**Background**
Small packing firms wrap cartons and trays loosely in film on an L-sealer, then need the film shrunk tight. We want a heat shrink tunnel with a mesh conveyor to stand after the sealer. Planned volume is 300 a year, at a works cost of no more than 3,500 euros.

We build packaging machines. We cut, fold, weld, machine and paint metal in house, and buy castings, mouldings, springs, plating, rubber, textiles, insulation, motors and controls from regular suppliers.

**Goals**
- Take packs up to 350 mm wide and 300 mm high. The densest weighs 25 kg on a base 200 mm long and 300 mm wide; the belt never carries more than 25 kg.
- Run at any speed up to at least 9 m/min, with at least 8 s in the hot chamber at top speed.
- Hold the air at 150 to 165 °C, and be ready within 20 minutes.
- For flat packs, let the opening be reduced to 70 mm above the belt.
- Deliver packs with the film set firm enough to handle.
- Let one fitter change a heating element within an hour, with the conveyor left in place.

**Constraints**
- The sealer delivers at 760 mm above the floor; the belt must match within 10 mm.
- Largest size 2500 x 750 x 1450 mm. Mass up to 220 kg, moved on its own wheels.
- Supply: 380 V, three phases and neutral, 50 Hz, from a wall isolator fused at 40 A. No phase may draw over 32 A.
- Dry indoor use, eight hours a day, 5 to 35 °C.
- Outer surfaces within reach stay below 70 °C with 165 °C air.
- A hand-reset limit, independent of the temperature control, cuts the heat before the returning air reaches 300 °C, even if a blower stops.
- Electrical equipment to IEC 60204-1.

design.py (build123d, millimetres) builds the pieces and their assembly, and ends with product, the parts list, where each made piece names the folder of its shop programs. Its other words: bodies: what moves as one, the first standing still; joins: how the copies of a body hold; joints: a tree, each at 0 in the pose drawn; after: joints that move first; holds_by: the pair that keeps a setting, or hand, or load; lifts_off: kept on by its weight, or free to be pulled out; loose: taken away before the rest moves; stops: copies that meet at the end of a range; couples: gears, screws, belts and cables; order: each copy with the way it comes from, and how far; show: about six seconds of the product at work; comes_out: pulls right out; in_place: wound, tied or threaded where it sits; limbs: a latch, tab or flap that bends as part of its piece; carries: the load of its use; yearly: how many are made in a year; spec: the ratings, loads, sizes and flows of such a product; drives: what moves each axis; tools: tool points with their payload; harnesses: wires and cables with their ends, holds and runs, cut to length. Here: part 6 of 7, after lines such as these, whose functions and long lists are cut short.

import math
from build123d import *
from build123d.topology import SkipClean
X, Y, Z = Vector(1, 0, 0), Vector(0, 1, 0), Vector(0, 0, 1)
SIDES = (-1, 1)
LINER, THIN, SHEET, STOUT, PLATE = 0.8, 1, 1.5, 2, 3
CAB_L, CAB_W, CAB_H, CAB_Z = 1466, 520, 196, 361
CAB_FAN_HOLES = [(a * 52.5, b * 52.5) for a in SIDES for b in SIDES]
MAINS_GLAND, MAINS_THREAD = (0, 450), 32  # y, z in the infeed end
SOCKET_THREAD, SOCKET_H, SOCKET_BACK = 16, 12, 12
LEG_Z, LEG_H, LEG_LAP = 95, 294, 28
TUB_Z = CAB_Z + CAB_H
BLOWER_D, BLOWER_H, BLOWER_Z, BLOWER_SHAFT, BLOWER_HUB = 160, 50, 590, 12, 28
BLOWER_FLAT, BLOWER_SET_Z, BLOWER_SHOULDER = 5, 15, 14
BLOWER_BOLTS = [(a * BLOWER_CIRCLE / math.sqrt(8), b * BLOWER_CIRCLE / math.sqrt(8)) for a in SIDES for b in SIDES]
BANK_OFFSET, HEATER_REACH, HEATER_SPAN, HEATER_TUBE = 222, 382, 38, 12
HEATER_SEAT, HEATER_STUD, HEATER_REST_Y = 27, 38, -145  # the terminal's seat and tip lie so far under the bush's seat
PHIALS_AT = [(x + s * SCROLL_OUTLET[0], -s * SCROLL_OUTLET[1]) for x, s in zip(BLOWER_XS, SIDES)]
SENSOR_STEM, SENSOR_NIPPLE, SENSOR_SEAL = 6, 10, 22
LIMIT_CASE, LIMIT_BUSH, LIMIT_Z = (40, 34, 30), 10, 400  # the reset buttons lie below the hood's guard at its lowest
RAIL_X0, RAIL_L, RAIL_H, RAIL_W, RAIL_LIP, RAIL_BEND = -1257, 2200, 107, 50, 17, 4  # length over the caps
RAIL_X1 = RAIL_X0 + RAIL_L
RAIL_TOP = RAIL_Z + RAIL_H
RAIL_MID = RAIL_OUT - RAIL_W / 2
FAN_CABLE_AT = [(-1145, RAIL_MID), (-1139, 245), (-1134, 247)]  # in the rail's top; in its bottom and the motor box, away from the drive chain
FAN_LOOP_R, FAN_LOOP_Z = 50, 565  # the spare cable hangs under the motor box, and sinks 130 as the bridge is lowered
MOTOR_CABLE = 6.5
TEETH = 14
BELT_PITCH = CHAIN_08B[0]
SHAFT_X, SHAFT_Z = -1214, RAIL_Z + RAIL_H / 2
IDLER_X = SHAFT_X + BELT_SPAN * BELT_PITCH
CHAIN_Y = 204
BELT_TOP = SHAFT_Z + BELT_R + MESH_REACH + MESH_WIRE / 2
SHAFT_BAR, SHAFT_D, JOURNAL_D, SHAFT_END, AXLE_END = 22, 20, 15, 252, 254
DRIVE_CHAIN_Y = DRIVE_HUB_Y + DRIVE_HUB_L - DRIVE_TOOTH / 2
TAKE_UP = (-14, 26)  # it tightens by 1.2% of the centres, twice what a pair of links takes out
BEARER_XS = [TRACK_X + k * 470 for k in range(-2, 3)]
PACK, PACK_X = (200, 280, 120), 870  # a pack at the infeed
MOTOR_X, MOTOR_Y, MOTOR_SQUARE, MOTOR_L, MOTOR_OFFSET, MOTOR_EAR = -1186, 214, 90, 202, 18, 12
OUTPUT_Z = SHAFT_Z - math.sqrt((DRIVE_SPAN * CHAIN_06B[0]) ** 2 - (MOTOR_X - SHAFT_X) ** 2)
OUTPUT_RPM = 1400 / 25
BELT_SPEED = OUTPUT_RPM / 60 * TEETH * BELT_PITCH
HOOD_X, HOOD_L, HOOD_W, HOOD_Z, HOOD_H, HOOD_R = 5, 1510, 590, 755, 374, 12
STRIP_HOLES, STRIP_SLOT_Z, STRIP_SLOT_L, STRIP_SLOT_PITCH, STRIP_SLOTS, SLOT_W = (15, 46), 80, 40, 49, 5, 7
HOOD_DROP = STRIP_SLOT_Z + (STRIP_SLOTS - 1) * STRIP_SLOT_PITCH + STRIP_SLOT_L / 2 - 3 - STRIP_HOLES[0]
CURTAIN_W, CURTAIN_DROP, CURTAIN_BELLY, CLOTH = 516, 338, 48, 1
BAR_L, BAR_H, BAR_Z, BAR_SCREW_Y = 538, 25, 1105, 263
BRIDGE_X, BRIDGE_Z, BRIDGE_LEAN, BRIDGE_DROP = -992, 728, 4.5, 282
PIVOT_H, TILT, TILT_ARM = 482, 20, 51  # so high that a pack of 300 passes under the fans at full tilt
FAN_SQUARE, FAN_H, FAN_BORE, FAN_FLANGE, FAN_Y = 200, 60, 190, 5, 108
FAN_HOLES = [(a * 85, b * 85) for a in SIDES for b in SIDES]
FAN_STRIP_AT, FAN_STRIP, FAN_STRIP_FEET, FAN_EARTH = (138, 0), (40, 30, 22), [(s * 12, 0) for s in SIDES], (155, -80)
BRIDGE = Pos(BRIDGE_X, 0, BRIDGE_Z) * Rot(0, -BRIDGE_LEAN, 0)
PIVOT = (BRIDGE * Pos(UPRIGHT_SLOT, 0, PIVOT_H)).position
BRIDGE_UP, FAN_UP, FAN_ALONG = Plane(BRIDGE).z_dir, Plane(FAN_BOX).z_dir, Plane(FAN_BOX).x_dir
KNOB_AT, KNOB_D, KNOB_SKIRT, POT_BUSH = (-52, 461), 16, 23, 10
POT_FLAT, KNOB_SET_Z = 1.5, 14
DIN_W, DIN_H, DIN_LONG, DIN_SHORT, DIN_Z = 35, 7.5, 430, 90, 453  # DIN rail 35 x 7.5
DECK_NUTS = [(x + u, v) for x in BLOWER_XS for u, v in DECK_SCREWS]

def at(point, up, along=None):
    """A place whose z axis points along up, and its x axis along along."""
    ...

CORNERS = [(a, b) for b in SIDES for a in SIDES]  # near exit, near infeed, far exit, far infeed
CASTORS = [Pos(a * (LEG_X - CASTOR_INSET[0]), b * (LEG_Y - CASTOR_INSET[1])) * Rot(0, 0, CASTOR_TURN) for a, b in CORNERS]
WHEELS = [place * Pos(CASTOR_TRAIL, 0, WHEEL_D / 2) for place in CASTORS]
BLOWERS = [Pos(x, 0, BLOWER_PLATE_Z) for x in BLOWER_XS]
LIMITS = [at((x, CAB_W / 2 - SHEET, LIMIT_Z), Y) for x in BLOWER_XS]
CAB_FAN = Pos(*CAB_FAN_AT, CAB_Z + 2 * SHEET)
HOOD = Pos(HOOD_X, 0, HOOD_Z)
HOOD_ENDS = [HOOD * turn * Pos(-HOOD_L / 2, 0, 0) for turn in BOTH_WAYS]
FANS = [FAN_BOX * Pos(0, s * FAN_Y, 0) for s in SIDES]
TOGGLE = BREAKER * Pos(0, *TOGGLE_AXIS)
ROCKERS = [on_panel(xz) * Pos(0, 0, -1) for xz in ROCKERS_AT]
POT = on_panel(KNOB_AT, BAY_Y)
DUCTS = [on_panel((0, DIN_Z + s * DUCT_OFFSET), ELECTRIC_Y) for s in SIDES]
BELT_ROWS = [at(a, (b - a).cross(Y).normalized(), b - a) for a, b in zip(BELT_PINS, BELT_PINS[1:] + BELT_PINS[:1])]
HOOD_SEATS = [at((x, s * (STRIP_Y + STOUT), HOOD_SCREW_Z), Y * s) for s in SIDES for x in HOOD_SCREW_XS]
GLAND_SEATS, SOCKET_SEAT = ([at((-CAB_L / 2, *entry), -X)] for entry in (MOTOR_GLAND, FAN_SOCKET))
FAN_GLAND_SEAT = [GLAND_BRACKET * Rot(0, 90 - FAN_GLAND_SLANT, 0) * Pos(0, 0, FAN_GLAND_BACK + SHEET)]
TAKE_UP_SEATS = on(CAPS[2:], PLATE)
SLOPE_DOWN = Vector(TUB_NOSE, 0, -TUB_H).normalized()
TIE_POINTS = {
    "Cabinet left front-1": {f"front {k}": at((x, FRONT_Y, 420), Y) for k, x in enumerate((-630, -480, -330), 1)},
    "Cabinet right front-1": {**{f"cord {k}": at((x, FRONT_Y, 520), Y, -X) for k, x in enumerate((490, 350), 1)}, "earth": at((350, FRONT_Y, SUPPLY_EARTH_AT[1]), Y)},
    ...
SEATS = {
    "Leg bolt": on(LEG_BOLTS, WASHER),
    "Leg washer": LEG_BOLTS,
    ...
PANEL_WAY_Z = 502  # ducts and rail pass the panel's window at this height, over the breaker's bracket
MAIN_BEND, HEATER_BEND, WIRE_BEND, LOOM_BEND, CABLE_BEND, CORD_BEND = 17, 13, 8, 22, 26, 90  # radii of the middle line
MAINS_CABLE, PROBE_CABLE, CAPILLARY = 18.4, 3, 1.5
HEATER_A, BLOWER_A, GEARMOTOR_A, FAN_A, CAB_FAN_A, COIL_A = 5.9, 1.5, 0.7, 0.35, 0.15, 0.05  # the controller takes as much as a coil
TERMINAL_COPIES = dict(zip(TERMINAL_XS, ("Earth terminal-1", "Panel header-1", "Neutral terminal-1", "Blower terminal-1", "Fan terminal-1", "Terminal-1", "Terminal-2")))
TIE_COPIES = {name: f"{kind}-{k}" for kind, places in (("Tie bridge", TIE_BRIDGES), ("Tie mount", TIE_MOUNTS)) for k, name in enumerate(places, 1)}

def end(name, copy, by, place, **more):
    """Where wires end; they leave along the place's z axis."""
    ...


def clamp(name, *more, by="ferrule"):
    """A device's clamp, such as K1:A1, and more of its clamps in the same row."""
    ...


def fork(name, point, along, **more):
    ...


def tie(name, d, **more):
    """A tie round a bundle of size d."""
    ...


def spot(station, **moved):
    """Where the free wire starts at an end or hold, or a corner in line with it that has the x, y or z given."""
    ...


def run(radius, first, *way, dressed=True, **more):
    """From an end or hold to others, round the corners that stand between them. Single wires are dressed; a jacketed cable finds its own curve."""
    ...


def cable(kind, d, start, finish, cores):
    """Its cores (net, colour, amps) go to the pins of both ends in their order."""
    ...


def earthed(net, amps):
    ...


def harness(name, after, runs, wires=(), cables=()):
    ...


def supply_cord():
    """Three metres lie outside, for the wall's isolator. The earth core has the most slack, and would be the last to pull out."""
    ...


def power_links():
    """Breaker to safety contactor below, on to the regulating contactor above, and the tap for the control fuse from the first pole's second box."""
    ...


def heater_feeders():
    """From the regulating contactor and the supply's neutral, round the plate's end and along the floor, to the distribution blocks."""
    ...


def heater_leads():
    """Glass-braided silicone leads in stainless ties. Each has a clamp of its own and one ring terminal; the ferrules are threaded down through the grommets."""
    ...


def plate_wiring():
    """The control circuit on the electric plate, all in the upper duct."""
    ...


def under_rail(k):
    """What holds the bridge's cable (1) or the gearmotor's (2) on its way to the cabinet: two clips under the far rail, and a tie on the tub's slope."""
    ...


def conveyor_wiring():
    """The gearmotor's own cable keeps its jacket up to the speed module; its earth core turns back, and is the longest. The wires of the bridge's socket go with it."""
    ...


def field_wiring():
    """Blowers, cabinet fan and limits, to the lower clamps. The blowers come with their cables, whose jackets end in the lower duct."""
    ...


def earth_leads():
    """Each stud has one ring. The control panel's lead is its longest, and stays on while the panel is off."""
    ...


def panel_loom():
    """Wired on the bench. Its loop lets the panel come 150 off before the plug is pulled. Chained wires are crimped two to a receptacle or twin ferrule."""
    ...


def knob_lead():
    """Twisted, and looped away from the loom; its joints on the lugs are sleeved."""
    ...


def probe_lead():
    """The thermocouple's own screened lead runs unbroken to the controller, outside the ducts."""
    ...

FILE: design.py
def bridge_cable():
    """The grey cable. Its plug is passed down through the rail and the motor box; the weight of the loop beneath keeps it straight as the bridge is set."""
    plug = end("XS2", "Bridge socket-1", "M12 power 3", SOCKET_SEAT[0] * Pos(0, 0, SOCKET_H), after="@bridge")
    strip, ties, clips = clamp("X3:L4", "N4", "PE4", by="spring"), [tie(f"housing {k}", MOTOR_CABLE) for k in (1, 2)], under_rail(1)
    grip = fork("gland", (FAN_GLAND_SEAT[0] * Pos(0, 0, 9)).position, Plane(FAN_GLAND_SEAT[0]).z_dir, by="Fan cable gland-1")
    top, _, (x, y) = FAN_CABLE_AT
    rise, low = x + 2 * FAN_LOOP_R, FAN_LOOP_Z - FAN_LOOP_R
    return harness("Bridge cable", "Fan terminal strip-1", [
        run(CABLE_BEND, strip, spot(strip) + Y * 45, spot(ties[0]) + ties[0]["along"] * 25, *ties,
            spot(ties[1]) - ties[1]["along"] * 28, spot(grip) + grip["along"] * 30, grip, dressed=False),
        run(42, grip, spot(grip) - grip["along"] * 58, (*top, RAIL_TOP), (x, y, low), (rise, y, low), spot(clips[0], x=rise - 12), clips[0], dressed=False),
        run(CABLE_BEND, *clips, spot(clips[2]) + SLOPE_DOWN * 20, spot(plug) - X * 35, plug, dressed=False),
    ], cables=[cable("3x0.75 grey flex cable", MOTOR_CABLE, "XS2", strip["name"], earthed("CONVEYOR", 2 * FAN_A))])


def fan_lead(k):
    """A cooling fan's own cable."""
    fan, strip = end(f"M{k + 4}", f"Cooling fan frame-{k}", "lead", FANS[k - 1] * at((FAN_BORE / 2 + 3, 0, 14), X)), clamp(f"X3:L{k}", f"N{k}", f"PE{k}", by="spring")
    return harness(f"Fan lead {k}", "Fan terminal strip-1", [run(CABLE_BEND, fan, spot(fan) + FAN_ALONG * (FAN_STRIP_AT[0] - FAN_BORE / 2 - 3), strip, dressed=False)],
                   cables=[cable("3x0.5 cable", 5.2, strip["name"], fan["name"], earthed("CONVEYOR", FAN_A))])


def capillary(k, s, names):
    """From a limit's side, up the cabinet's back and round the blower's way out, to its phial."""
    limit = end("limit", f"Limit thermostat-{k}", "lead", LIMITS[k - 1] * at((s * LIMIT_CASE[0] / 2, 0, -LIMIT_CASE[2] / 2), X * s))
    phial, ties = end("phial", f"Limit phial-{k}", "lead", at((*PHIALS_AT[k - 1], TUB_Z - 14), -Z)), [tie(f"capillary {name}", CAPILLARY) for name in names]
    riser, x, low = tie(f"riser {k}", CAPILLARY), ties[0]["at"].X, TUB_Z - 45
    way = run(12, limit, spot(limit, x=riser["at"].X), spot(riser) - Z * 15, riser, spot(riser, z=low), (x, 185, low), spot(ties[0]) + Y * 15, *ties,
              spot(ties[-1]) - Y * 20, spot(phial, x=x, z=low), spot(phial, z=low), phial)
    return harness(f"Capillary {k}", "Limit nut-1", [way], cables=[{"kind": "copper capillary", "d": CAPILLARY, "from": "limit", "to": "phial"}])


HARNESSES = [capillary(1, -1, (3,)), capillary(2, 1, (1, 2)), heater_leads(), plate_wiring(), field_wiring(), conveyor_wiring(), power_links(), heater_feeders(),
             supply_cord(), probe_lead(), panel_loom(), knob_lead(), *earth_leads(), fan_lead(1), fan_lead(2), bridge_cable()]


# ======================================================================== Product

PAINT, ZINC, BLACK = "#b7b3ab paint", "zinc steel", "blackened steel"


def made(material, finish, *names, **more):
    return {name: {"folder": name.lower().replace(" ", "_").replace("-", "_"), "material": material, "finish": finish, **more} for name in names}


def standard(size, *names, **more):
    return {name: {"bought": size, **more} for name in names}


def unit(what, *parts):
    """The parts (name, material, finish, grams, threads...) of one bought unit."""
    return {name: {"bought": what, "material": material, "finish": finish, "grams": grams, **({"threads": threads} if threads else {})}
            for name, material, finish, grams, *threads in parts}


def thread(male, d, pitch, z0, z1, x=0, y=0):
    return {"male": male, "d": d, "pitch": pitch, "from": [x, y, z0], "to": [x, y, z1]}


def copies(name, *numbers):
    return [f"{name}-{k}" for k in numbers or range(1, len(SEATS[name]) + 1)]


def pair(*names):
    return [copy for name in names for copy in copies(name, 1, 2)]


def four(k):
    """The numbers of the first or the second four copies."""
    return range(4 * k - 3, 4 * k + 1)


def joined(kind, host, guests):
    return [[guest, host, kind] for guest in guests]


def put(way, travel, *names):
    return {"put": list(names), "from": way, "travel": travel}


def fit(name, travel, *numbers):
    """Steps that put the copies of a fastener in along their own axes."""
    steps = {}
    for k in numbers or range(1, len(SEATS[name]) + 1):
        way = tuple(round(v, 6) + 0 for v in Plane(SEATS[name][k - 1]).z_dir)
        steps.setdefault(way, put(way, travel))["put"].append(f"{name}-{k}")
    return list(steps.values())


def bridges_on(sheet):
    return [TIE_COPIES[name] for name in TIE_POINTS[sheet]]


def from_below(name, travel):
    """Steps that bring the copies of a small part up through the cabinet's open floor, across, and along their axes into place."""
    steps = []
    for copy, seat in zip(copies(name), SEATS[name]):
        off = Plane(seat).z_dir * travel
        x, _, z = seat.position + off
        steps.append({"put": [copy], "path": [off, Z * (CAB_Z + 60 - z), X * (math.copysign(490, x) - x), Z * -150]})
    return steps


def tucked(name):
    """Steps that lower the copies of a pad into the tub, and push them outward under its flanges."""
    return [{"put": [copy], "path": [Plane(seat).z_dir * -40, Z * 300]} for copy, seat in zip(copies(name), SEATS[name])]


def wool(name, size, grams):
    return unit(f"glass wool slab, 32 kg/m3, for 450 C, wrapped in aluminium foil, {size}", (name, "felt", "aluminium 5052-H32", grams))


def group(name, first, *steps):
    return {"group": name, "steps": [{"put": [first]}, *steps]}


def conveying(*stations):
    return [{"move": {"pack": travel, "infeed curtain": infeed, "exit curtain": leaving, "gearmotor": 360 * travel / (TEETH * BELT_PITCH),
                      **{rotor: 5 * travel for rotor in ("blower 1", "blower 2", "near fan", "far fan", "cabinet fan")}},
             "seconds": (travel - before[0]) / BELT_SPEED / SHOW_PACE, "steady": True} for before, (travel, infeed, leaving) in zip([(0,), *stations], stations)]


def hood_fixings(screws, infeed, leaving):
    """How far the hood's four screws are turned out, and its curtains lifted."""
    return {**{f"hood screw {k}": screws for k in range(1, 5)}, "infeed curtain": infeed, "exit curtain": leaving}


def hinge(name, parent, place, axis, **more):
    return {"name": name, "type": "hinge", "on": parent, "moves": name, "at": place, "axis": axis, **more}


LEGS = ["Left leg-1", "Right leg-2", "Right leg-1", "Left leg-2"]  # in the order of CORNERS
CASTOR_PARTS = [[f"{kind} {part}-{k}" for part in ("stem", "fork", "wheel")] for kind in ("Castor", "Brake castor") for k in (1, 2)]
RAILS = ["Near rail-1", "Far rail-1"]
EDGES = [(1, "near", -1), (2, "far", 1)]
FRONTS = ["Cabinet left front-1", "Cabinet right front-1"]
CURTAINS = ["Curtain-1", "Infeed curtain-1"]
HOUSINGS = ["Floating housing-1", "Bearing housing-1"]
SWITCHES = ["conveyor switch", "blower switch", "heat switch"]
MESH = [f"{hand} spiral-{k + 1}" for hand in ("Right", "Left") for k in range(len(BELT_ROWS) // 2)]
ON_DIN_RAIL = ["Contactor-1", "Safety contactor-1", "Fuse holder-1", "Speed module-1", *TERMINAL_COPIES.values()]
MESH_BELT = "spiral mesh belt, wire 1.6, rods 3 headed outside 08B hollow-pin edge chains at 408 centres, 346 links"
HOOD_SCREW_OUT = 14 * 360
CURTAIN_LIFT, CURTAIN_PASS, CURTAIN_REST = 79, 45, 56
INFEED_LIFT, INFEED_PASS, INFEED_REST = 88, 52, 63  # inward
SHOW_PACE = 3
LOW_SETTING = STRIP_SLOT_Z + 2 * STRIP_SLOT_PITCH - STRIP_HOLES[0]  # for flat packs: the hood's screws in the middle slots
HOOD_FREE = {**hood_fixings(HOOD_SCREW_OUT, INFEED_LIFT, CURTAIN_LIFT), "fan housing": -TILT}
TAKE_UP_LEAD = -1.25 / 360  # M8, for each degree

product = {
    "name": "Heat shrink tunnel with mesh conveyor",
    "yearly": 300,
    "pieces": {
        **made("steel DC01", PAINT, "Tub", "Tub slope", "Tub end", "Cabinet left front", "Cabinet right front", "Panel frame", "Cabinet back",
               "Cabinet exit end", "Cabinet infeed end", "Cabinet floor", "Floor panel", "Left leg", "Right leg", "Near rail", "Far rail", "Exit cap",
               "Motor box", "Chain cover", "Hood cladding", "Hood frame", "Hatch",
               "Side guard", "Guard rib", "Fan housing front", "Fan housing back", "Fan housing floor", "Fan housing lid", "Control panel",
               "Electric plate", "Sealing strip", "Floor corner", "Cross bar cap", "Outer port cover", "Middle port cover", "Gland bracket"),
        **made("mild steel S235", PAINT, "Foot plate", "Nut plate", "Cross bar", "Cap lug", "Hood rest", "Infeed cap", "Breaker bracket", "Blower plate", "Port lug"),
        **made("structural steel S355", PAINT, "Near upright", "Far upright"),
        **made("mild steel S235", ZINC, "Take-up plate", "Curtain bar", "Guard spacer"),
        **made("mild steel S235", BLACK, "Bearing plate", "Upper track", "Return track", "Rail liner", "Belt runner", "Bearer", "Guide lug"),
        **made("steel DC01", BLACK, "Rail cover"),
        **made("galvanised steel DX51D", ZINC, "Hood liner"),
        **made("galvanised steel DX51D", ZINC, "Air pan", "Deck", "Return funnel", "Heat shield", "Bank plate"),  # the same sheet with its aluminium coat (DX51D+AS, for 450 C)
        **made("stainless steel 304", "stainless steel 304", "Side guide"),
        **made("stainless steel 430", "stainless steel 304", "Heater rest", "Scroll vane"),  # a coat would melt beside the heaters and crack their sheaths
        **made("steel C45", ZINC, "Drive shaft"),
        **made("steel C45", ZINC, "Idler axle",
               threads=[{"male": False, "d": 8, "pitch": 1.25, "from": [JOURNAL_D / 2, 0, s * RAIL_MID], "to": [-JOURNAL_D / 2, 0, s * RAIL_MID]} for s in SIDES]),
        **made("steel C45", BLACK, "Belt sprocket", "Drive sprocket", "Idler sprocket"),
        **made("free-cutting steel 11SMnPb30", ZINC, "Bearing housing", "Floating housing", "Idler spacer"),
        **made("brass C260", "nickel", "Star bar"),
        **made("fabric", "#5c3b30 fabric", "Curtain", "Infeed curtain"),  # PTFE-coated glass cloth for 260 C
        **made("ceramic fibre board", "ceramic fibre board", "Floor insulation", "Blower insulation", "Side insulation", "End insulation",
               "Bank insulation", "Pier insulation", "Corner insulation", "Strip insulation"),
        **made("PET", "#3b3d48 plastic", "Fascia"),
        **made("steel DC01", PAINT, "Distribution bracket"),

        **unit("swivel castor, wheel 75 x 32, stem M12, 125 kg",
               ("Castor stem", "mild steel S235", ZINC, 100, thread(True, 12, 1.75, LEG_Z, LEG_Z + 20)),
               ("Castor fork", "mild steel S235", BLACK, 180), ("Castor wheel", "PA6", "black plastic", 140)),
        **unit("swivel castor with side brake, wheel 75 x 32, stem M12, 125 kg",
               ("Brake castor stem", "mild steel S235", ZINC, 100, thread(True, 12, 1.75, LEG_Z, LEG_Z + 20)),
               ("Brake castor fork", "mild steel S235", BLACK, 200), ("Brake castor wheel", "PA6", "black plastic", 140)),
        **unit("finned tubular heater 220 V 1300 W, straight hairpin, bushes M14 x 1.5",
               ("Heater", "stainless steel 304", "stainless steel 304", 620,
                *(thread(True, *size, s * HEATER_SPAN / 2) for size in ((14, 1.5, 0, -14), (4, 0.7, -HEATER_SEAT, -HEATER_STUD)) for s in SIDES))),
        **unit("long-shaft oven motor 220 V 180 W 2800 rpm with capacitor and thermal protector, flange FF115",
               ("Blower motor case", "aluminium A380", "dark grey paint", 4200), ("Blower motor shaft", "steel C45", "steel C45", 138)),
        **unit("forward-curved blower wheel 160 x 50, bore 12, balanced",
               ("Blower wheel", "galvanised steel DX51D", ZINC, 480,
                {"male": False, "d": 6, "pitch": 1, "from": [BLOWER_HUB / 2, 0, BLOWER_SET_Z], "to": [BLOWER_SHAFT / 2, 0, BLOWER_SET_Z]})),
        **unit("thermocouple type K, stem 6 x 100, M8", ("Thermocouple", "stainless steel 304", "stainless steel 304", 30, thread(True, 8, 1.25, 0, SENSOR_NIPPLE))),
        **unit("capillary limit thermostat (thermal cut-out) 260 C, hand reset, 250 V 16 A, bush M10 x 0.75",
               ("Limit thermostat", "bakelite", "black plastic", 60, thread(True, LIMIT_BUSH, 0.75, 0, 7))),
        **unit("phial 6 x 100 on an M8 nipple, sold on its capillary", ("Limit phial", "stainless steel 304", "stainless steel 304", 30, thread(True, 8, 1.25, 0, SENSOR_NIPPLE))),
        **wool("Rail insulation", "1470 x 103 x 30", 165),
        **wool("Cover insulation", "1470 x 36 x 10", 23),
        **wool("Roof insulation", "1510 x 588 x 20", 660),
        **wool("Wall insulation", "1510 x 336 x 20", 380),
        **unit("glass-fibre rope seal 20 x 10, for 550 C, 1240 long", ("Hood seal", "felt", "white fabric", 120)),
        **unit("glass-fibre tape 10 x 3, for 550 C, 1424 long", ("Pan seal", "felt", "white fabric", 25)),
        **unit("glass-fibre packing ring 6 x 22 x 14, for 550 C", ("Sensor seal", "felt", "white fabric", 2)),
        **unit("speed-control gear motor 220 V 60 W 1400 rpm with tachometer, 90 square, gearbox 25:1",
               ("Gearmotor case", "aluminium A380", "#1d1d21 paint", 4200), ("Gearmotor shaft", "steel C45", "steel C45", 92)),
        **unit("roller chain 06B-1, pitch 9.525, 305 mm long", ("Drive chain", "steel C45", BLACK, 128)),
        **unit(MESH_BELT, ("Edge chain", "steel C45", BLACK, 3310)),
        **standard(MESH_BELT, "Right spiral", "Left spiral", material="stainless steel 304", finish="stainless steel 304", grams=41, flexible=True),
        **standard("carton in shrink film", "Pack", material="card", finish="#b99a6b paint", grams=2000, prop=True),
        **unit("axial fan 200 x 200 x 60 with external rotor motor, 220 V 65 W 2600 rpm",
               ("Cooling fan frame", "aluminium A380", "black paint", 1200, *(thread(False, 4, 0.7, 0, FAN_FLANGE, x, y) for x, y in FAN_HOLES)),
               ("Cooling fan rotor", "PBT-GF30", "black plastic", 450)),
        **unit("wire fan guard 200", ("Fan guard", "mild steel S235", "chrome", 80)),
        **unit("axial fan 120 x 120 x 38 with external rotor motor, 220 V 20 W 2600 rpm, intake over the struts",
               ("Cabinet fan frame", "aluminium A380", "black paint", 400, *(thread(False, 4, 0.7, 0, FAN_FLANGE, x, y) for x, y in CAB_FAN_HOLES)),
               ("Cabinet fan rotor", "PBT-GF30", "black plastic", 130)),

        **unit("temperature controller 48 x 48, 220 V 3 W, type K input, relay output", ("Temperature controller", "PC V0", "black plastic", 150)),
        **unit("lit rocker switch 250 V 16 A, cutout 22 x 28", ("Switch case", "PA6 V0", "black plastic", 12), ("Switch rocker", "PC V0", "#d0281e plastic", 3)),
        **unit("potentiometer 22 kOhm 2 W",
               ("Potentiometer case", "bakelite", "black plastic", 25, thread(True, POT_BUSH, 0.75, 0, 8)), ("Potentiometer shaft", "brass C360", "brass C360", 6)),
        **unit("knurled knob 16 with skirt 23, for a 6 shaft",
               ("Speed knob", "aluminium 6061-T6", "aluminium 6061-T6", 10, {"male": False, "d": 3, "pitch": 0.5, "from": [KNOB_D / 2, 0, KNOB_SET_Z], "to": [3, 0, KNOB_SET_Z]})),
        **unit("miniature circuit breaker, 3 poles, 400 V 40 A", ("Breaker case", "PA6 V0", "white plastic", 320), ("Breaker toggle", "PA6 V0", "#1f78c8 plastic", 8)),
        **standard("contactor, 3 poles, 400 V 32 A, coil 220 V", "Contactor", "Safety contactor",  # 32 A on motors (AC-3), 50 A on heaters (AC-1)
                   material="PA6 V0", finish="dark grey plastic", grams=380),
        **unit("DIN rail fuse holder with fuse 10 x 38, 6 A", ("Fuse holder", "PA6 V0", "white plastic", 60)),
        **unit("speed control module 220 V 60 W with run capacitor, on a DIN rail socket", ("Speed module", "PC V0", "black plastic", 200)),
        **unit("DIN rail terminal block 4 mm2, 800 V 32 A", ("Terminal", "PA6 V0", "grey plastic", 9)),
        **unit("DIN rail earth terminal block, 10 clamps of 4 mm2", ("Earth terminal", "PA6 V0", "#7fae2a plastic", 65)),
        **unit("DIN rail neutral terminal block, 10 clamps of 4 mm2, 800 V 32 A", ("Neutral terminal", "PA6 V0", "#2458b8 plastic", 48)),
        **unit("DIN rail terminal block, 6 clamps of 4 mm2, 800 V 32 A", ("Blower terminal", "PA6 V0", "grey plastic", 29)),
        **unit("DIN rail terminal block, 4 clamps of 4 mm2, 800 V 32 A", ("Fan terminal", "PA6 V0", "grey plastic", 19)),
        **unit("DIN rail neutral terminal block, 3 clamps of 16 mm2, 800 V 76 A", ("Supply terminal", "PA6 V0", "#2458b8 plastic", 36)),
        **unit("DIN rail header for a pluggable terminal block 5.08, 6 ways, 320 V 12 A", ("Panel header", "PA6 V0", "green plastic", 22)),
        **unit("snap-in terminal strip, 3 poles of 4 spring clamps, 4 mm2, 500 V 32 A", ("Fan terminal strip", "PC V0", "white plastic", 20)),
        **unit("panel socket M12 S-coded, 2 poles and earth, 630 V 16 A, thread M16 x 1.5, with screw clamps",
               ("Bridge socket", "brass C360", "nickel", 16, thread(True, SOCKET_THREAD, 1.5, 0, -SOCKET_BACK))),
        **unit("brass lock nut M16 x 1.5", ("Bridge socket nut", "brass C360", "nickel", 3, thread(False, SOCKET_THREAD, 1.5, 0, 3))),
        **unit("DIN rail distribution terminal block, 80 A, one clamp of 16 mm2 to four of 6 mm2", ("Distribution block", "PA6 V0", "grey plastic", 70)),
        **unit("slotted wiring duct 25 x 40, 430 long", ("Wiring duct", "PC-ABS V0", "grey plastic", 60)),
        **unit("cover for wiring duct 25, 430 long", ("Duct cover", "PC-ABS V0", "grey plastic", 26)),
        **unit("nylon push rivet for a 4.5 hole, grip 3", ("Duct rivet", "PA6", "white plastic", 0.3)),
        **unit("adhesive cable tie mount 28 x 28", ("Tie mount", "PA6", "white plastic", 1.6)),
        **unit("weld-on steel cable tie mount 36 x 8", ("Tie bridge", "steel DC01", PAINT, 2.5)),
        **unit("twin P-clip for two cables 6.5", ("Cable clip", "PA6", "black plastic", 1)),
        **unit("high-temperature ring terminal M4, 4 to 6 mm2", ("Ring terminal", "nickel alloy 200", "nickel", 0.9)),
        **unit("ring terminal M6, 2.5 mm2, tinned", ("Earth lug", "copper", "tin", 1.1)),
        **unit("ring terminal M6, 10 mm2, tinned", ("Supply earth lug", "copper", "tin", 1.5)),
        **standard("weld stud ISO 13918 PT M6 x 12", "Panel earth stud", "Earth stud", material="mild steel S235", finish="copper", grams=3, threads=[thread(True, 6, 1, 0.8, 12)]),
        **unit("DIN rail 35 x 7.5, 430 long", ("Long DIN rail", "galvanised steel DX51D", ZINC, 150)),
        **unit("DIN rail 35 x 7.5, 90 long", ("Short DIN rail", "galvanised steel DX51D", ZINC, 32)),
        **unit("DIN rail 35 x 7.5, 140 long", ("Back DIN rail", "galvanised steel DX51D", ZINC, 49)),
        **unit("brass cable gland M12 x 1.5, thread 5 long", ("Fan cable gland", "brass C360", "nickel", 14, thread(True, 12, 1.5, 0, -5))),
        **unit("brass gland lock nut M12 x 1.5", ("Fan gland nut", "brass C360", "nickel", 2, thread(False, 12, 1.5, 0, 3))),
        **unit("shoulder screw DIN 923 M5 x 1", ("Pan shoulder screw", "stainless steel 304", "stainless steel 304", 3.4, thread(True, 5, 0.8, 0, -7))),
        **unit("shoulder screw DIN 923 M4 x 2", ("Track shoulder screw", "stainless steel 304", "stainless steel 304", 1.9, thread(True, 4, 0.7, 0, -6))),
        **unit("spacer sleeve 5.3 x 8 x 4, A2", ("Guide sleeve", "stainless steel 304", "stainless steel 304", 0.9)),
        **unit("weld stud ISO 13918 PT M5 x 30, A2", ("Guide stud", "stainless steel 304", "stainless steel 304", 4.5, thread(True, 5, 0.8, 0.8, 30))),
        **unit("cable gland M32 x 1.5, for cables of 13 to 21", ("Mains gland", "PA6", "black plastic", 34, thread(True, MAINS_THREAD, 1.5, 0, -11))),
        **unit("gland lock nut M32 x 1.5", ("Mains gland nut", "PA6", "black plastic", 6, thread(False, MAINS_THREAD, 1.5, 0, 7))),
        **unit("grommet 12 x 15 for sheet 1.5", ("Grommet", "silicone", "light grey plastic", 0.6)),
        **unit("nylon snap bush for a 22.2 hole, bore 19, for sheet 2", ("Cable bush", "PA6", "light grey plastic", 0.5)),
        **unit("nylon snap bush for a 22.2 hole, bore 19, for sheet 1", ("Fan housing bush", "PA6", "light grey plastic", 0.4)),
        **unit("parallel key DIN 6885 A 6 x 6 x 20", ("Belt key", "steel C45", "steel C45", 5)),
        **unit("parallel key DIN 6885 A 5 x 5 x 16", ("Drive key", "steel C45", "steel C45", 3)),
        **unit("parallel key DIN 6885 A 5 x 5 x 25", ("Gearmotor key", "steel C45", "steel C45", 5)),
        **standard("weld nut DIN 929 M8", "Leg weld nut", "Blower weld nut", "Sensor weld nut",
                   material="mild steel S235", finish=PAINT, grams=6, threads=[thread(False, 8, 1.25, 0, 6.5)]),
        **standard("weld nut DIN 929 M4", "Deck weld nut", "Bank weld nut",
                   material="mild steel S235", finish="mild steel S235", grams=1.6, threads=[thread(False, 4, 0.7, 0, 3.5)]),
        **standard("weld nut DIN 929 M12", "Castor weld nut", material="mild steel S235", finish=PAINT, grams=15, threads=[thread(False, 12, 1.75, 0, 10)]),
        **standard("wide washer ISO 7093 M6", "Hood washer", "Bridge washer", "Tilt washer", material="mild steel S235", finish=ZINC, grams=3),
        **standard("wide washer ISO 7093 M5", "Pan washer", "Guide washer", material="mild steel S235", finish=ZINC, grams=1.2),
        **unit("ball bearing 6202-2RS, sealed and greased for life",
               ("Drive bearing inner", "bearing steel 100Cr6", "bearing steel 100Cr6", 14), ("Drive bearing outer", "bearing steel 100Cr6", "bearing steel 100Cr6", 31)),
        **unit("ball bearing 6002-2Z, shielded and greased for life, grease for 180 C",
               ("Idler bearing inner", "bearing steel 100Cr6", "bearing steel 100Cr6", 10), ("Idler bearing outer", "bearing steel 100Cr6", "bearing steel 100Cr6", 20)),
        **standard("TAPPING 4.2x9.5", "Floor screw", "Liner screw", "Lid screw", "Panel screw", "DIN rail screw", "Clip screw", "Hatch screw", "Back rail screw"),
        **standard("ISO7045 M3x6", "Cap screw"),
        **standard("ISO7045 M4x8", "Cover screw", "Curtain screw", "Fan screw", "Breaker rail screw", "Cabinet fan screw", "Deck screw",
                   "Bank screw", "Track screw", "Bearer screw", "Runner screw"),
        **standard("ISO7380 M4x8", "Port screw"),
        **standard("ISO7045 M4x10", "Plate screw"),
        **standard("ISO7045 M5x12", "Pan screw", "Shield screw"),
        **standard("ISO7045 M5x40", "Guard screw"),
        **standard("ISO4762 M6x12", "Hood screw", "Bridge screw", "Tilt screw", finish=ZINC),
        **standard("ISO4762 M8x30", "Gearmotor screw", finish=BLACK),
        **standard("ISO4017 M8x16", "Leg bolt", "Blower plate bolt"),
        **standard("ISO4017 M8x20", "Blower bolt"),
        # The countersunk, shoulder and set screws go in with thread lock, those in the chamber with a grade for 230 C
        **standard("ISO10642 M3x10", "Housing screw"),
        **standard("ISO4026 M3x6", "Knob set screw"),
        **standard("ISO4026 M4x5", "Drive set screw"),
        **standard("ISO4026 M5x5", "Belt set screw"),
        **standard("ISO4026 M6x8", "Wheel set screw"),
        **standard("ISO4017 M8x80", "Take-up bolt"),
        **standard("ISO4032 M4", "Terminal nut"),
        **standard("ISO4035 M4", "Terminal lock nut"),
        **standard("ISO7089 M4", "Terminal washer"),
        **standard("DIN137 M6", "Tilt spring washer"),
        **standard("ISO4032 M5", "Guide nut"),
        **standard("ISO4035 M5", "Guide setting nut"),
        **standard("ISO4032 M6", "Earth nut"),
        **standard("ISO7040 M8", "Gearmotor nut", "Take-up lock nut"),  # the second is its bolt's collar behind the cap
        **standard("ISO4035 M10x0.75", "Potentiometer nut", "Limit nut"),
        **standard("ISO4035 M12x1.5", "Cable gland nut"),
        **standard("ISO4035 M14x1.5", "Heater nut"),
        **standard("toothed lock washer DIN 6797 M6", "Earth washer", material="spring steel", finish=ZINC, grams=0.3),
        **standard("toothed lock washer DIN 6797 M4", "Plate lock washer", "Curtain lock washer", "Floor lock washer", "Cover lock washer", "Fan lock washer",
                   "Breaker rail lock washer", "Hatch lock washer", "Cabinet fan lock washer", "Deck lock washer", "Bank lock washer", "Port lock washer",
                   "Track lock washer", "Bearer lock washer", "Runner lock washer", material="spring steel", finish=ZINC, grams=0.1),
        **standard("toothed lock washer DIN 6797 M14", "Heater lock washer", material="spring steel", finish=ZINC, grams=1.6),
        **standard("conical lock washer DIN 6796 M8", "Blower washer", "Blower plate washer", material="spring steel", finish=BLACK, grams=3),
        **standard("ISO7089 M8", "Leg washer", "Take-up washer"),
        **standard("ISO7089 M8", "Gearmotor washer", finish=BLACK),
        **standard("CLINCH M4", "Plate clinch nut", "Cover clinch nut", "Curtain clinch nut", "Breaker rail clinch nut", "Bearer clinch nut", "Runner clinch nut"),
        **standard("CLINCH M5", "Guard clinch nut"),
        **standard("CLINCH M6", "Rail clinch nut", "Tilt clinch nut"),
        **standard("STANDOFF M5x22", "Pan standoff"),
        **standard("STANDOFF M5x25", "Shield standoff"),
        **standard("GLAND M12", "Cable gland"),
    },
    "bodies": {
        "frame": ["Tub-1"],
        "gearmotor": ["Gearmotor shaft-1", "Drive sprocket-2", "Gearmotor key-1", "Drive set screw-2"],
        "drive shaft": ["Drive shaft-1", "Drive sprocket-1", "Drive key-1", "Drive set screw-1", *pair("Belt sprocket", "Belt key", "Belt set screw", "Drive bearing inner")],
        "take-up": ["Idler axle-1", *pair("Idler bearing inner", "Idler spacer")],
        **{f"{edge} idler": [f"Idler sprocket-{k}", f"Idler bearing outer-{k}"] for k, edge, _ in EDGES},
        **{f"{edge} take-up bolt": [f"Take-up bolt-{k}", f"Take-up washer-{k}", f"Take-up lock nut-{k}"] for k, edge, _ in EDGES},
        **{f"blower {k}": [f"Blower motor shaft-{k}", f"Blower wheel-{k}", f"Wheel set screw-{k}"] for k in (1, 2)},
        "hood": ["Hood liner-1", "Roof insulation-1", *CURTAINS, *pair("Hood cladding", "Hood frame", "Hood seal", "Wall insulation", "Side guard", "Curtain bar"),
                 *(copy for name in ("Liner screw", "Guard rib", "Guard spacer", "Guard screw", "Guard clinch nut", "Curtain screw", "Curtain lock washer", "Curtain clinch nut")
                   for copy in copies(name))],
        **{f"hood screw {k}": [f"Hood screw-{k}", f"Hood washer-{k}"] for k in range(1, 5)},
        "pack": ["Pack-1"],
        "bridge": ["Near upright-1", "Far upright-1"],
        "fan housing": [*(f"Fan housing {part}-1" for part in ("front", "back", "floor", "lid")), *pair("Cooling fan frame", "Fan guard"), "Earth stud-2", "Earth washer-2", "Earth lug-2", "Earth nut-2",
                        "Gland bracket-1", "Fan cable gland-1", "Fan gland nut-1", "Fan housing bush-1", "Fan terminal strip-1", *bridges_on("Fan housing back-1"),
                        *(copy for name in ("Lid screw", "Tilt screw", "Tilt washer", "Tilt spring washer", "Tilt clinch nut", "Fan screw", "Fan lock washer") for copy in copies(name))],
        "cabinet fan": ["Cabinet fan rotor-1"],
        **{f"{edge} fan": [f"Cooling fan rotor-{k}"] for k, edge, _ in EDGES},
        **{f"castor {k}": [fork] for k, (_, fork, _) in enumerate(CASTOR_PARTS, 1)},
        **{f"wheel {k}": [wheel] for k, (_, _, wheel) in enumerate(CASTOR_PARTS, 1)},
        **{name: [f"Switch rocker-{k}"] for k, name in enumerate(SWITCHES, 1)},
        "speed knob": ["Potentiometer shaft-1", "Speed knob-1", "Knob set screw-1"],
        "breaker": ["Breaker toggle-1"],
    },
    "joins": [
        # TIG stitches on the outer sheet, spot welds on laps, projection welds under the nuts
        *joined("weld", "Tub-1", ["Tub slope-1", "Tub end-1", *FRONTS, "Panel frame-1", "Cabinet back-1", "Cabinet exit end-1", "Cabinet infeed end-1", *RAILS, *copies("Nut plate")]),
        *joined("weld", "Tub-1", copies("Sensor weld nut") + copies("Port lug")),
        *(join for k in (1, 2) for join in joined("weld", f"Blower plate-{k}", copies("Blower weld nut", *four(k)))),
        *(join for k in (1, 2) for join in joined("weld", f"Rail liner-{k}", [f"Upper track-{k}", f"Return track-{k}"])),
        *(join for k in (1, 2) for join in joined("weld", f"Upper track-{k}", [f"Rail cover-{k}", *copies("Guide lug", 2 * k - 1, 2 * k)])),
        *(join for k in (1, 2) for join in joined("weld", f"Side guide-{k}", copies("Guide stud", *four(k)))),
        *joined("weld", "Panel frame-1", [*FRONTS, "Cabinet floor-1"]),
        *joined("weld", "Cabinet left front-1", ["Cabinet exit end-1", *copies("Leg weld nut", 1, 2), "Floor corner-1"]),
        *joined("weld", "Cabinet right front-1", ["Cabinet infeed end-1", *copies("Leg weld nut", 3, 4), "Floor corner-2"]),
        *joined("weld", "Cabinet back-1", ["Cabinet exit end-1", "Cabinet infeed end-1", "Cabinet floor-1", *copies("Leg weld nut", 5, 6, 7, 8), *copies("Floor corner", 3, 4)]),
        *joined("weld", "Cabinet exit end-1", copies("Leg weld nut", 9, 10, 13, 14) + copies("Floor corner", 1, 3)),
        *joined("weld", "Cabinet infeed end-1", copies("Leg weld nut", 11, 12, 15, 16) + copies("Floor corner", 2, 4)),
        *joined("weld", "Cabinet floor-1", ["Electric plate-1", "Breaker bracket-1", "Distribution bracket-1"]),
        *(join for sheet in TIE_POINTS for join in joined("weld", sheet, bridges_on(sheet))),
        *(join for k, leg in enumerate(LEGS, 1) for join in joined("weld", f"Foot plate-{k}", [leg, f"Castor weld nut-{k}"])),
        *joined("weld", "Near rail-1", ["Cross bar-1", "Sealing strip-1", *copies("Cap lug", 1, 2, 5, 6), *copies("Hood rest", 1, 2)]),
        *joined("weld", "Far rail-1", ["Cross bar-1", "Motor box-1", "Sealing strip-2", *copies("Cap lug", 3, 4, 7, 8), *copies("Hood rest", 3, 4)]),
        *joined("weld", "Cross bar-1", copies("Cross bar cap")),
        *joined("weld", "Air pan-1", [*copies("Heater rest"), *copies("Scroll vane"), *copies("Deck weld nut"), *copies("Bank weld nut")]),
        ["Panel earth stud-1", "Control panel-1", "weld"],
        *([stud, sheet, "weld"] for stud, sheet in zip(copies("Earth stud"), ("Electric plate-1", "Fan housing floor-1", "Cabinet right front-1"))),
        *([f"Return funnel-{k}", f"Deck-{k}", "weld"] for k in (1, 2)),
        ["Hood cladding-2", "Hood cladding-1", "weld"],
        *([half, frame, "weld"] for half in pair("Hood cladding") for frame in pair("Hood frame")),
        *joined("weld", "Hood cladding-1", copies("Guard rib", 1, 2, 3)),
        *joined("weld", "Hood cladding-2", copies("Guard rib", 4, 5, 6)),
        *joined("weld", "Fan housing floor-1", ["Fan housing front-1", "Fan housing back-1", "Gland bracket-1"]),
        ["Fan housing back-1", "Fan housing front-1", "weld"],
        # Standoffs and nuts are clinched: the sheet flows into their undercut, and the hole has no interference
        *joined("press", "Tub-1", copies("Pan standoff")),
        *(join for k in (1, 2) for join in joined("press", f"Blower plate-{k}", copies("Shield standoff", *four(k)))),
        *joined("press", "Near rail-1", copies("Rail clinch nut", 1, 2, 3, 4) + copies("Plate clinch nut", *range(1, 9))),
        *joined("press", "Far rail-1", copies("Rail clinch nut", 5, 6, 7, 8) + copies("Plate clinch nut", *range(9, 17)) + copies("Cover clinch nut", 1, 3)),
        *(join for k in (1, 2) for join in joined("press", f"Rail liner-{k}", copies("Bearer clinch nut", *range(10 * k - 9, 10 * k + 1)))),
        *(join for k, _ in enumerate(BEARER_XS, 1) for join in joined("press", f"Bearer-{k}", copies("Runner clinch nut", 2 * k - 1, 2 * k))),
        *joined("press", "Motor box-1", copies("Cover clinch nut", 2, 4)),
        *joined("press", "Breaker bracket-1", copies("Breaker rail clinch nut")),
        *joined("press", "Hood frame-1", copies("Curtain clinch nut", 1, 2)),
        *joined("press", "Hood frame-2", copies("Curtain clinch nut", 3, 4)),
        *joined("press", "Hood cladding-1", copies("Guard clinch nut", 1, 2)),
        *joined("press", "Hood cladding-2", copies("Guard clinch nut", 3, 4)),
        *joined("press", "Fan housing front-1", copies("Tilt clinch nut")),
        *joined("press", "Drive shaft-1", pair("Drive bearing inner")),
        *([f"Idler bearing outer-{k}", f"Idler sprocket-{k}", "press"] for k in (1, 2)),
        # Insulation and seals are set in silicate cement, which is also brushed over the boards to bind their dust
        *([pad, half, "glue"] for k, half in enumerate(pair("Hood cladding"), 1) for pad in ("Roof insulation-1", f"Wall insulation-{k}")),
        *([f"{pad}-{k}", f"{host}-{k}", "glue"] for pad, host in (("Hood seal", "Hood frame"), ("Cover insulation", "Rail cover"), ("Blower insulation", "Blower plate")) for k in (1, 2)),
        *([f"Bank insulation-{k}", f"Bank plate-{k}", "glue"] for k in four(1)),
        *joined("glue", "Tub-1", pair("Floor insulation", "Side insulation", "Strip insulation")),
        *joined("glue", "Air pan-1", pair("Pan seal")),
        *([pad, floor, "glue"] for pad, floor in zip(pair("End insulation"), pair("Floor insulation"))),
        *([f"{pad}-{k}", strip, "glue"] for pad in ("Pier insulation", "Corner insulation") for k in (1, 2) for strip in copies("Strip insulation", k, k + 2)),
        *([pad, rail, "glue"] for pad, rail in zip(pair("Rail insulation"), RAILS)),
        ["Fascia-1", "Control panel-1", "glue"],
        *joined("snap", "Control panel-1", ["Temperature controller-1", *copies("Switch case", 1, 2, 3)]),
        *joined("snap", "Long DIN rail-1", ON_DIN_RAIL),
        *joined("snap", "Short DIN rail-1", ["Breaker case-1", "Supply terminal-1"]),
        *joined("snap", "Back DIN rail-1", copies("Distribution block")),
        *joined("snap", "Electric plate-1", copies("Duct rivet")),
        *([f"Duct cover-{k}", f"Wiring duct-{k}", "snap"] for k in (1, 2)),
        *joined("glue", "Control panel-1", copies("Tie mount")),
        *joined("snap", "Tub-1", copies("Grommet")),
        *joined("snap", "Far rail-1", pair("Cable bush")),
        ["Cable bush-3", "Motor box-1", "snap"],
        *joined("snap", "Fan housing floor-1", ["Fan housing bush-1", "Fan terminal strip-1"]),
    ],
    "joints": [
        hinge("gearmotor", "frame", (MOTOR_X, DRIVE_CHAIN_Y, OUTPUT_Z), -Y),
        hinge("drive shaft", "frame", (SHAFT_X, 0, SHAFT_Z), -Y),
        {"name": "pack", "type": "slide", "on": "frame", "moves": "pack", "at": (PACK_X, 0, BELT_TOP), "axis": -X, "range": [0, PACK_X - RAIL_X0 + PACK[0]], "loose": True,
         "after": {"infeed curtain": INFEED_PASS, "exit curtain": CURTAIN_PASS}},
        {"name": "take-up", "type": "slide", "on": "frame", "moves": "take-up", "at": (IDLER_X, 0, SHAFT_Z), "axis": X, "range": TAKE_UP},
        *(hinge(f"{edge} idler", "take-up", (IDLER_X, s * CHAIN_Y, SHAFT_Z), -Y) for _, edge, s in EDGES),
        *(hinge(f"{edge} take-up bolt", "frame", TAKE_UP_SEATS[k - 1].position, X, range=[end / TAKE_UP_LEAD for end in TAKE_UP[::-1]]) for k, edge, _ in EDGES),
        *(hinge(f"blower {k}", "frame", place.position, Z) for k, place in enumerate(BLOWERS, 1)),
        *({"name": f"hood screw {k}", "type": "screw", "on": "frame", "moves": f"hood screw {k}", "at": seat.position, "axis": Plane(seat).z_dir,
           "pitch": 1, "range": [0, HOOD_SCREW_OUT], "comes_out": True} for k, seat in enumerate(HOOD_SEATS, 1)),
        {"name": "hood", "type": "slide", "on": "frame", "moves": "hood", "at": HOOD.position, "axis": Z, "range": [-HOOD_DROP, 0], "lifts_off": True,
         "holds_by": ["Hood washer-1", "Hood frame-1"], "after": HOOD_FREE},
        {"name": "bridge", "type": "slide", "on": "frame", "moves": "bridge", "at": BRIDGE.position, "axis": BRIDGE_UP, "range": [-BRIDGE_DROP, 0],
         "holds_by": ["Bridge washer-1", "Near upright-1"], "after": {"fan housing": -TILT}},
        hinge("fan housing", "bridge", PIVOT, Y, range=[-TILT, 0], holds_by=["Tilt washer-2", "Near upright-1"]),
        *(hinge(f"{edge} fan", "fan housing", FANS[k - 1].position, FAN_UP) for k, edge, _ in EDGES),
        hinge("cabinet fan", "frame", CAB_FAN.position, -Z),
        *(hinge(f"castor {k}", "frame", place.position + Z * (LEG_Z - 10), Z) for k, place in enumerate(CASTORS, 1)),
        *(hinge(f"wheel {k}", f"castor {k}", place.position, Plane(place).y_dir) for k, place in enumerate(WHEELS, 1)),
        *(hinge(name, "frame", ROCKERS[k - 1].position, -X, range=[0, 20], holds_by=[f"Switch case-{k}", f"Switch rocker-{k}"]) for k, name in enumerate(SWITCHES, 1)),
        hinge("speed knob", "frame", POT.position, Y, range=[0, 270], holds_by=["Potentiometer case-1", "Potentiometer shaft-1"]),
        hinge("breaker", "frame", TOGGLE.position, -X, range=[0, 70], holds_by=["Breaker case-1", "Breaker toggle-1"]),
    ],
    "stops": [
        {"joint": "hood", "at": -HOOD_DROP, "between": ["Hood liner-1", "Guide lug-1"]},
        *({"joint": "take-up", "at": end, "between": ["Idler axle-1", "Take-up plate-2"]} for end in TAKE_UP),
        {"joint": "bridge", "at": 0, "between": ["Near upright-1", "Bridge screw-2"]},
        {"joint": "bridge", "at": -BRIDGE_DROP, "between": ["Near upright-1", "Bridge screw-1"]},
        *({"joint": "fan housing", "at": end, "between": ["Tilt screw-2", "Near upright-1"]} for end in (-TILT, 0)),
    ],
    "couples": [
        {"follows": "drive shaft", "drive": "gearmotor", "between": ["Drive sprocket-1", "Drive sprocket-2"], "belt": "Drive chain-1"},
        *({"follows": f"{edge} idler", "drive": "drive shaft", "between": [f"Idler sprocket-{k}", f"Belt sprocket-{k}"], "belt": f"Edge chain-{k}"} for k, edge, _ in EDGES),
        # Nothing links the two bolts: a spanner turns them by turns and alike
        *({"follows": f"{edge} take-up bolt", "drive": "take-up", "ratio": 1 / TAKE_UP_LEAD, "between": [f"Take-up bolt-{k}", "Idler axle-1"]} for k, edge, _ in EDGES),
    ],
    "limbs": [
        {"name": f"{end} curtain", "of": copy, "box": [[-2 * CURTAIN_BELLY, -CURTAIN_W, -CURTAIN_DROP - 5], [5, CURTAIN_W, -BAR_H / 2 - 2]],
         "at": (place * Pos(-STOUT - 1.5 * CLOTH, 0, BAR_Z - HOOD_Z - BAR_H / 2 - 2)).position, "axis": Y, "range": [0, lift]}
        for copy, end, place, lift in zip(CURTAINS, ("exit", "infeed"), HOOD_ENDS, (CURTAIN_LIFT, INFEED_LIFT))
    ],
    "drives": [
        # 56 rpm on 14 teeth of 12.7 give 10 m/min
        {"joint": "gearmotor", "by": ["Gearmotor case-1", "Gearmotor shaft-1"], "rated": 7.4, "peak": 9, "speed": OUTPUT_RPM * 6, "brake": False},
        *({"joint": f"blower {k}", "by": [f"Blower motor case-{k}", f"Blower motor shaft-{k}"], "rated": 0.6, "peak": 1.1, "speed": 2800 * 6, "brake": False} for k in (1, 2)),
        *({"joint": f"{edge} fan", "by": [f"Cooling fan frame-{k}", f"Cooling fan rotor-{k}"], "rated": 0.12, "peak": 0.18, "speed": 2600 * 6, "brake": False} for k, edge, _ in EDGES),
        {"joint": "cabinet fan", "by": ["Cabinet fan frame-1", "Cabinet fan rotor-1"], "rated": 0.015, "peak": 0.02, "speed": 2600 * 6, "brake": False},
    ],
    "carries": [{"on": [copy for hand in ("Right", "Left") for copy in copies(f"{hand} spiral", *range(48, 56))], "newtons": 300}],  # a pack's length of mesh, between two bearers
    "tools": [{"on": "Right spiral-49", "at": [HOOD_X, 0, BELT_TOP], "payload_kg": 30}],
    # Supply: 380 V, three phases, neutral and earth, 24 A (28 A on L1), by a 5 x 10 mm2 cord through the M32 gland to the breaker and the neutral terminal beside it.
    # Earth: to a bare stud of its own on the welded cabinet; from the plate's stud through the earth terminals to the control panel, the motors, the fan housing and both fans' frames.
    # Toothed washers bite through the coat and bond the floor panels, the hatches, the port covers, the cabinet fan and the chain cover.
    # They bond the heaters' sheaths to the bank plates and those to the pan, whose two fast screws bond it to the tub's standoffs.
    # Heaters: 12 x 1300 W at 220 V in four stars of three, through the 40 A breaker and both 32 A contactors in series to the distribution blocks, in 10 mm2.
    # From there each heater (5.9 A) and each star's bar has a glass-braided 4 mm2 silicone lead of its own, one to a ring terminal.
    # Control: 220 V, 4.7 A, from L1 behind the breaker through the 6 A fuse.
    # Conveyor switch: speed module, set by the potentiometer, to the gearmotor (60 W, six cores); and both cooling fans (65 W each, the grey cable, three cores).
    # Blower switch: both blowers (180 W each, three cores), the cabinet fan (20 W, two cores), and the heat switch.
    # Heat switch: the controller with the type K thermocouple, whose relay cycles the contactor; and, through both limits, the safety contactor, which doesn't cycle.
    # If a blower stops, its outer bank heats that loop's phial from 22 away, and the limit drops the safety contactor; so it does if the other contactor welds.
    "harnesses": HARNESSES,
    "order": [
        group("front wall", "Panel frame-1", *(put(X * s, 20, front) for s, front in zip(SIDES, FRONTS)), *fit("Leg weld nut", 40, 1, 2, 3, 4),
              *(put(Y, 40, *bridges_on(front)) for front in FRONTS), *fit("Earth stud", 40, 3)),
        group("back wall", "Cabinet back-1", *fit("Leg weld nut", 40, 5, 6, 7, 8), put(-Y, 40, *bridges_on("Cabinet back-1"))),
        group("exit wall", "Cabinet exit end-1", *fit("Leg weld nut", 40, 9, 10, 13, 14), put(X, 40, *bridges_on("Cabinet exit end-1"))),
        group("infeed wall", "Cabinet infeed end-1", *fit("Leg weld nut", 40, 11, 12, 15, 16)),
        group("breaker bracket", "Breaker bracket-1", *fit("Breaker rail clinch nut", 10)),
        group("electric floor", "Electric plate-1", *fit("Earth stud", 40, 1), put(-Z, 20, "Cabinet floor-1"), put(Z, 180, "@breaker bracket"),
              put(Z, 180, "Distribution bracket-1", *bridges_on("Cabinet floor-1"))),
        group("tub", "Tub-1", *fit("Nut plate", 130), *fit("Sensor weld nut", 130), {"put": copies("Port lug"), "path": [Y * -40, Z * 130]},
              put(-Z, 30, *copies("Pan standoff")), put(-Z, 10, *bridges_on("Tub-1")), put(-X, 150, "Tub slope-1"), put(-X, 20, *bridges_on("Tub slope-1")),
              put(X, 30, "Tub end-1")),
        group("near rail", "Near rail-1", *fit("Rail clinch nut", 20, 1, 2, 3, 4), *fit("Plate clinch nut", 10, *range(1, 9)),
              put(-X, 10, *copies("Cap lug", 1, 2)), put(X, 10, *copies("Cap lug", 5, 6)),
              put(Z, 10, *copies("Hood rest", 1, 2)), put(-Y, 10, "Sealing strip-1")),
        group("motor box", "Motor box-1", *fit("Cover clinch nut", 10, 2, 4)),
        group("far rail", "Far rail-1", *fit("Rail clinch nut", 20, 5, 6, 7, 8), *fit("Plate clinch nut", 10, *range(9, 17)), *fit("Cover clinch nut", 10, 1, 3),
              put(-X, 10, *copies("Cap lug", 3, 4)), put(X, 10, *copies("Cap lug", 7, 8)),
              put(Z, 10, *copies("Hood rest", 3, 4)), put(Y, 10, "Sealing strip-2"), put(-Z, 20, "@motor box")),
        group("cross bar", "Cross bar-1", *fit("Cross bar cap", 10)),
        {"put": ["@electric floor"]},
        put(-Y, 50, "@front wall"), put(Y, 50, "@back wall"), put(-X, 50, "@exit wall"), put(X, 50, "@infeed wall"), put(-Z, 20, *copies("Floor corner")),
        put(Z, 30, "@tub"), put(Z, 120, "@near rail"), put(Z, 120, "@far rail"), put(-Z, 100, "@cross bar"),
        *(step for k, (leg, (a, b)) in enumerate(zip(LEGS, CORNERS), 1) for step in (
            group(f"leg {k}", f"Foot plate-{k}", *fit("Castor weld nut", 20, k), put(Z, 30, leg)), put(-Z, 50, f"@leg {k}"))),
        *fit("Leg washer", 10), *fit("Leg bolt", 25),
        *(put(-Z, 30, *parts) for parts in CASTOR_PARTS),

        {"put": copies("Grommet"), "path": [Z * 30, Y * 50]}, *tucked("Side insulation"),
        *tucked("Strip insulation")[:2], *tucked("Pier insulation"), *tucked("Corner insulation"), *tucked("Strip insulation")[2:],
        *(put(Z, 300, pad) for pad in copies("Floor insulation")), *tucked("End insulation"), *fit("Sensor seal", 260), *fit("Pan washer", 260),
        group("air pan", "Air pan-1", *({"put": [nut], "path": [Z * -10, Y * -y / 2, Z * 100]} for nut, (_, y) in zip(copies("Deck weld nut"), DECK_NUTS)),
              {"put": copies("Bank weld nut"), "path": [Y * -50, Z * 100]}, *fit("Heater rest", 100), *fit("Scroll vane", 100), *fit("Pan seal", 10)),
        put(Z, 300, "@air pan"), *fit("Pan screw", 260), *fit("Pan shoulder screw", 260),
        *(step for k, _, s in EDGES for step in (
            group(f"blower {k}", f"Blower plate-{k}", *fit("Blower weld nut", 10, *four(k)), put(-Z, 30, *copies("Shield standoff", *four(k))),
                  put(Z, 30, f"Blower insulation-{k}"), put(Z, 10, f"Heat shield-{k}"), *fit("Shield screw", 20, *four(k)),
                  put(-Z, 80, f"Blower motor case-{k}", f"Blower motor shaft-{k}"),
                  *({"put": [f"Blower {part}-{n}"], "path": [Z * -22, Vector(*bolt), Z * -200]} for n, bolt in zip(four(k), BLOWER_BOLTS) for part in ("washer", "bolt")),
                  put(Z, 40, f"Blower wheel-{k}"), *fit("Wheel set screw", 15, k)),
            {"put": [f"@blower {k}"], "path": [Z * -95, X * s * 15, Z * -195]})),
        *fit("Blower plate washer", 220), *fit("Blower plate bolt", 220),
        *(step for k in (1, 2) for step in (group(f"deck {k}", f"Deck-{k}", put(-Z, 10, f"Return funnel-{k}")), put(Z, 200, f"@deck {k}"))),
        *fit("Deck lock washer", 170), *fit("Deck screw", 170),

        *fit("Cable bush", 10),
        *(step for k, _, s in EDGES for step in (
            {"put": [f"Rail insulation-{k}"], "path": [Y * -s * 70, Z * 200]},
            group(f"tracks {k}", f"Rail liner-{k}", put(Y * -s, 20, f"Upper track-{k}", f"Return track-{k}"), put(Y * -s, 30, *copies("Guide lug", 2 * k - 1, 2 * k)),
                  put(Z, 40, f"Rail cover-{k}"), *fit("Bearer clinch nut", 10, *range(10 * k - 9, 10 * k + 1)), put(-Z, 20, f"Cover insulation-{k}")),
            {"put": [f"@tracks {k}"], "path": [Y * -s * 1.2, Z * 15, Y * -s * 40, Z * 200]})),
        *fit("Track lock washer", 40), *fit("Track screw", 40), *fit("Track shoulder screw", 40),
        *(step for k, x in enumerate(BEARER_XS, 1) for step in (
            group(f"bearer {k}", f"Bearer-{k}", *fit("Runner clinch nut", 30, 2 * k - 1, 2 * k)), put(X, RAIL_X1 + 50 - x, f"@bearer {k}"))),

        *fit("Bearer lock washer", 40), *fit("Bearer screw", 40), put(Z, 100, *pair("Belt runner")), *fit("Runner lock washer", 100), *fit("Runner screw", 100),
        *(step for k, _, s in EDGES for step in (
            group(f"guide {k}", f"Side guide-{k}", *fit("Guide stud", 10, *four(k)), *fit("Guide setting nut", 30, *four(k)), *fit("Guide washer", 30, *four(k)),
                  *fit("Guide sleeve", 30, 3 * k - 2, 3 * k - 1, 3 * k)),
            put(Y * -s, 40, f"@guide {k}"))),
        *fit("Guide washer", 25, *range(9, 17)), *fit("Guide nut", 25),
        group("drive shaft", "Drive shaft-1", put(X, 15, *pair("Belt key")),
              *(step for k, _, s in EDGES for step in (
                  group(f"bearing {k}", HOUSINGS[k - 1], put(Y * -s, 20, f"Drive bearing inner-{k}", f"Drive bearing outer-{k}"),
                        put(Y * -s, 10, f"Bearing plate-{k}"), *fit("Housing screw", 15, 3 * k - 2, 3 * k - 1, 3 * k)),
                  put(Y * s, 80, f"Belt sprocket-{k}"), *fit("Belt set screw", 25, k), put(Y * s, 50, f"@bearing {k}"))),
              put(X, 40, "Drive key-1"), put(Y, 30, "Drive sprocket-1"), *fit("Drive set screw", 25, 1)),
        put(-X, 90, "@drive shaft"),
        group("idler axle", "Idler axle-1",
              *(step for k, _, s in EDGES for step in (
                  group(f"idler {k}", f"Idler sprocket-{k}", put(Y * -s, 20, f"Idler bearing inner-{k}", f"Idler bearing outer-{k}")),
                  put(Y * s, 70, f"@idler {k}"), put(Y * s, 60, f"Idler spacer-{k}"), put(Y * s, 60, f"Take-up plate-{k}")))),
        put(X, 100, "@idler axle"), *fit("Plate lock washer", 30), *fit("Plate screw", 40),
        put(-Y, 50, "Gearmotor case-1", "Gearmotor shaft-1"), *fit("Gearmotor washer", 20, 1, 2, 3, 4), *fit("Gearmotor screw", 35),
        *fit("Gearmotor washer", 60, 5, 6, 7, 8), *fit("Gearmotor nut", 60),
        {"put": ["Gearmotor key-1"], "path": [X * 8, Y * 50]}, {"put": ["Drive sprocket-2"], "from": Y, "travel": 50}, {"put": ["Drive set screw-2"], "path": [X * 18, Y * 50]},
        {"put": ["Drive chain-1"], "in_place": "threaded"},
        put(Y, 10, "Chain cover-1"), *fit("Cover lock washer", 15), *fit("Cover screw", 15),
        {"put": [*pair("Edge chain"), *MESH], "in_place": "threaded"},
        *(step for k in (1, 2) for step in (
            group(f"take-up {k}", f"Infeed cap-{k}", *fit("Take-up washer", 10, k), *fit("Take-up bolt", 90, k), *fit("Take-up lock nut", 90, k)), put(X, 90, f"@take-up {k}"))),
        put(-X, 10, *pair("Exit cap")), *fit("Cap screw", 20),

        # The banks go in past the finished conveyor, as they do in service
        *(step for k in four(1) for step in (
            group(f"bank {k}", f"Bank plate-{k}", put(Y, 10, f"Bank insulation-{k}"), put(-Y, 45, *copies("Heater", 3 * k - 2, 3 * k - 1, 3 * k)),
                  *(step for name in ("Heater lock washer", "Heater nut") for step in fit(name, 45, *range(6 * k - 5, 6 * k + 1)))),
            put(Y, HEATER_REACH + 70, f"@bank {k}"))),
        *fit("Bank lock washer", 70), *fit("Bank screw", 70),

        *(step for name in ("Cable gland", "Bridge socket", "Mains gland") for step in (*fit(name, 15), *from_below(f"{name} nut", 15))),
        put(-Z, 320, "Thermocouple-1", *pair("Limit phial")), *({"put": [f"Limit thermostat-{k}"], "path": [Y * -50, Z * -200]} for k in (1, 2)), *fit("Limit nut", 15),
        {"put": ["Cabinet fan frame-1", "Cabinet fan rotor-1"], "path": [Z * 65, Y * 300]}, *fit("Cabinet fan lock washer", 15), *fit("Cabinet fan screw", 15),
        put(Y, 150, "Back DIN rail-1"), *fit("Back rail screw", 150), *(put(Y, 150, block) for block in copies("Distribution block")),
        *(put(Y, 40, *copies(name)) for name in ("Star bar", "Ring terminal", "Terminal washer")), *fit("Terminal nut", 40), *fit("Terminal lock nut", 40),
        *({"put": [f"Wiring duct-{k}"], "path": [Z * 4, -Y * 20, Z * (PANEL_WAY_Z - duct.position.Z), -Y * 160]} for k, duct in enumerate(DUCTS, 1)),
        *({"put": copies("Duct rivet", 2 * k - 1, 2 * k), "path": [-Y * 60, Z * (PANEL_WAY_Z - duct.position.Z), -Y * 120]} for k, duct in enumerate(DUCTS, 1)),
        {"put": ["Long DIN rail-1"], "path": [-Y * 50, Z * (PANEL_WAY_Z - DIN_Z), -Y * 120]}, put(-Y, 80, "Short DIN rail-1"), *fit("DIN rail screw", 170),
        *fit("Breaker rail lock washer", 80), *fit("Breaker rail screw", 80),
        *(put(-Y, 160, device) for device in ON_DIN_RAIL), put(-Y, 80, "Breaker case-1", "Breaker toggle-1"), put(-Y, 80, "Supply terminal-1"),
        *fit("Earth washer", 170, 1), put(-Y, 170, "Earth lug-1"), *fit("Earth nut", 170, 1),
        {"put": ["Duct cover-1"], "path": [-Y * 5, Z * 6, -X * 170, -Y * 70, X * 170, Z * 12, -Y * 60]},  # round the breaker's bracket
        {"put": ["Duct cover-2"], "path": [-Y * 70, -Z * 12, -Y * 70]},
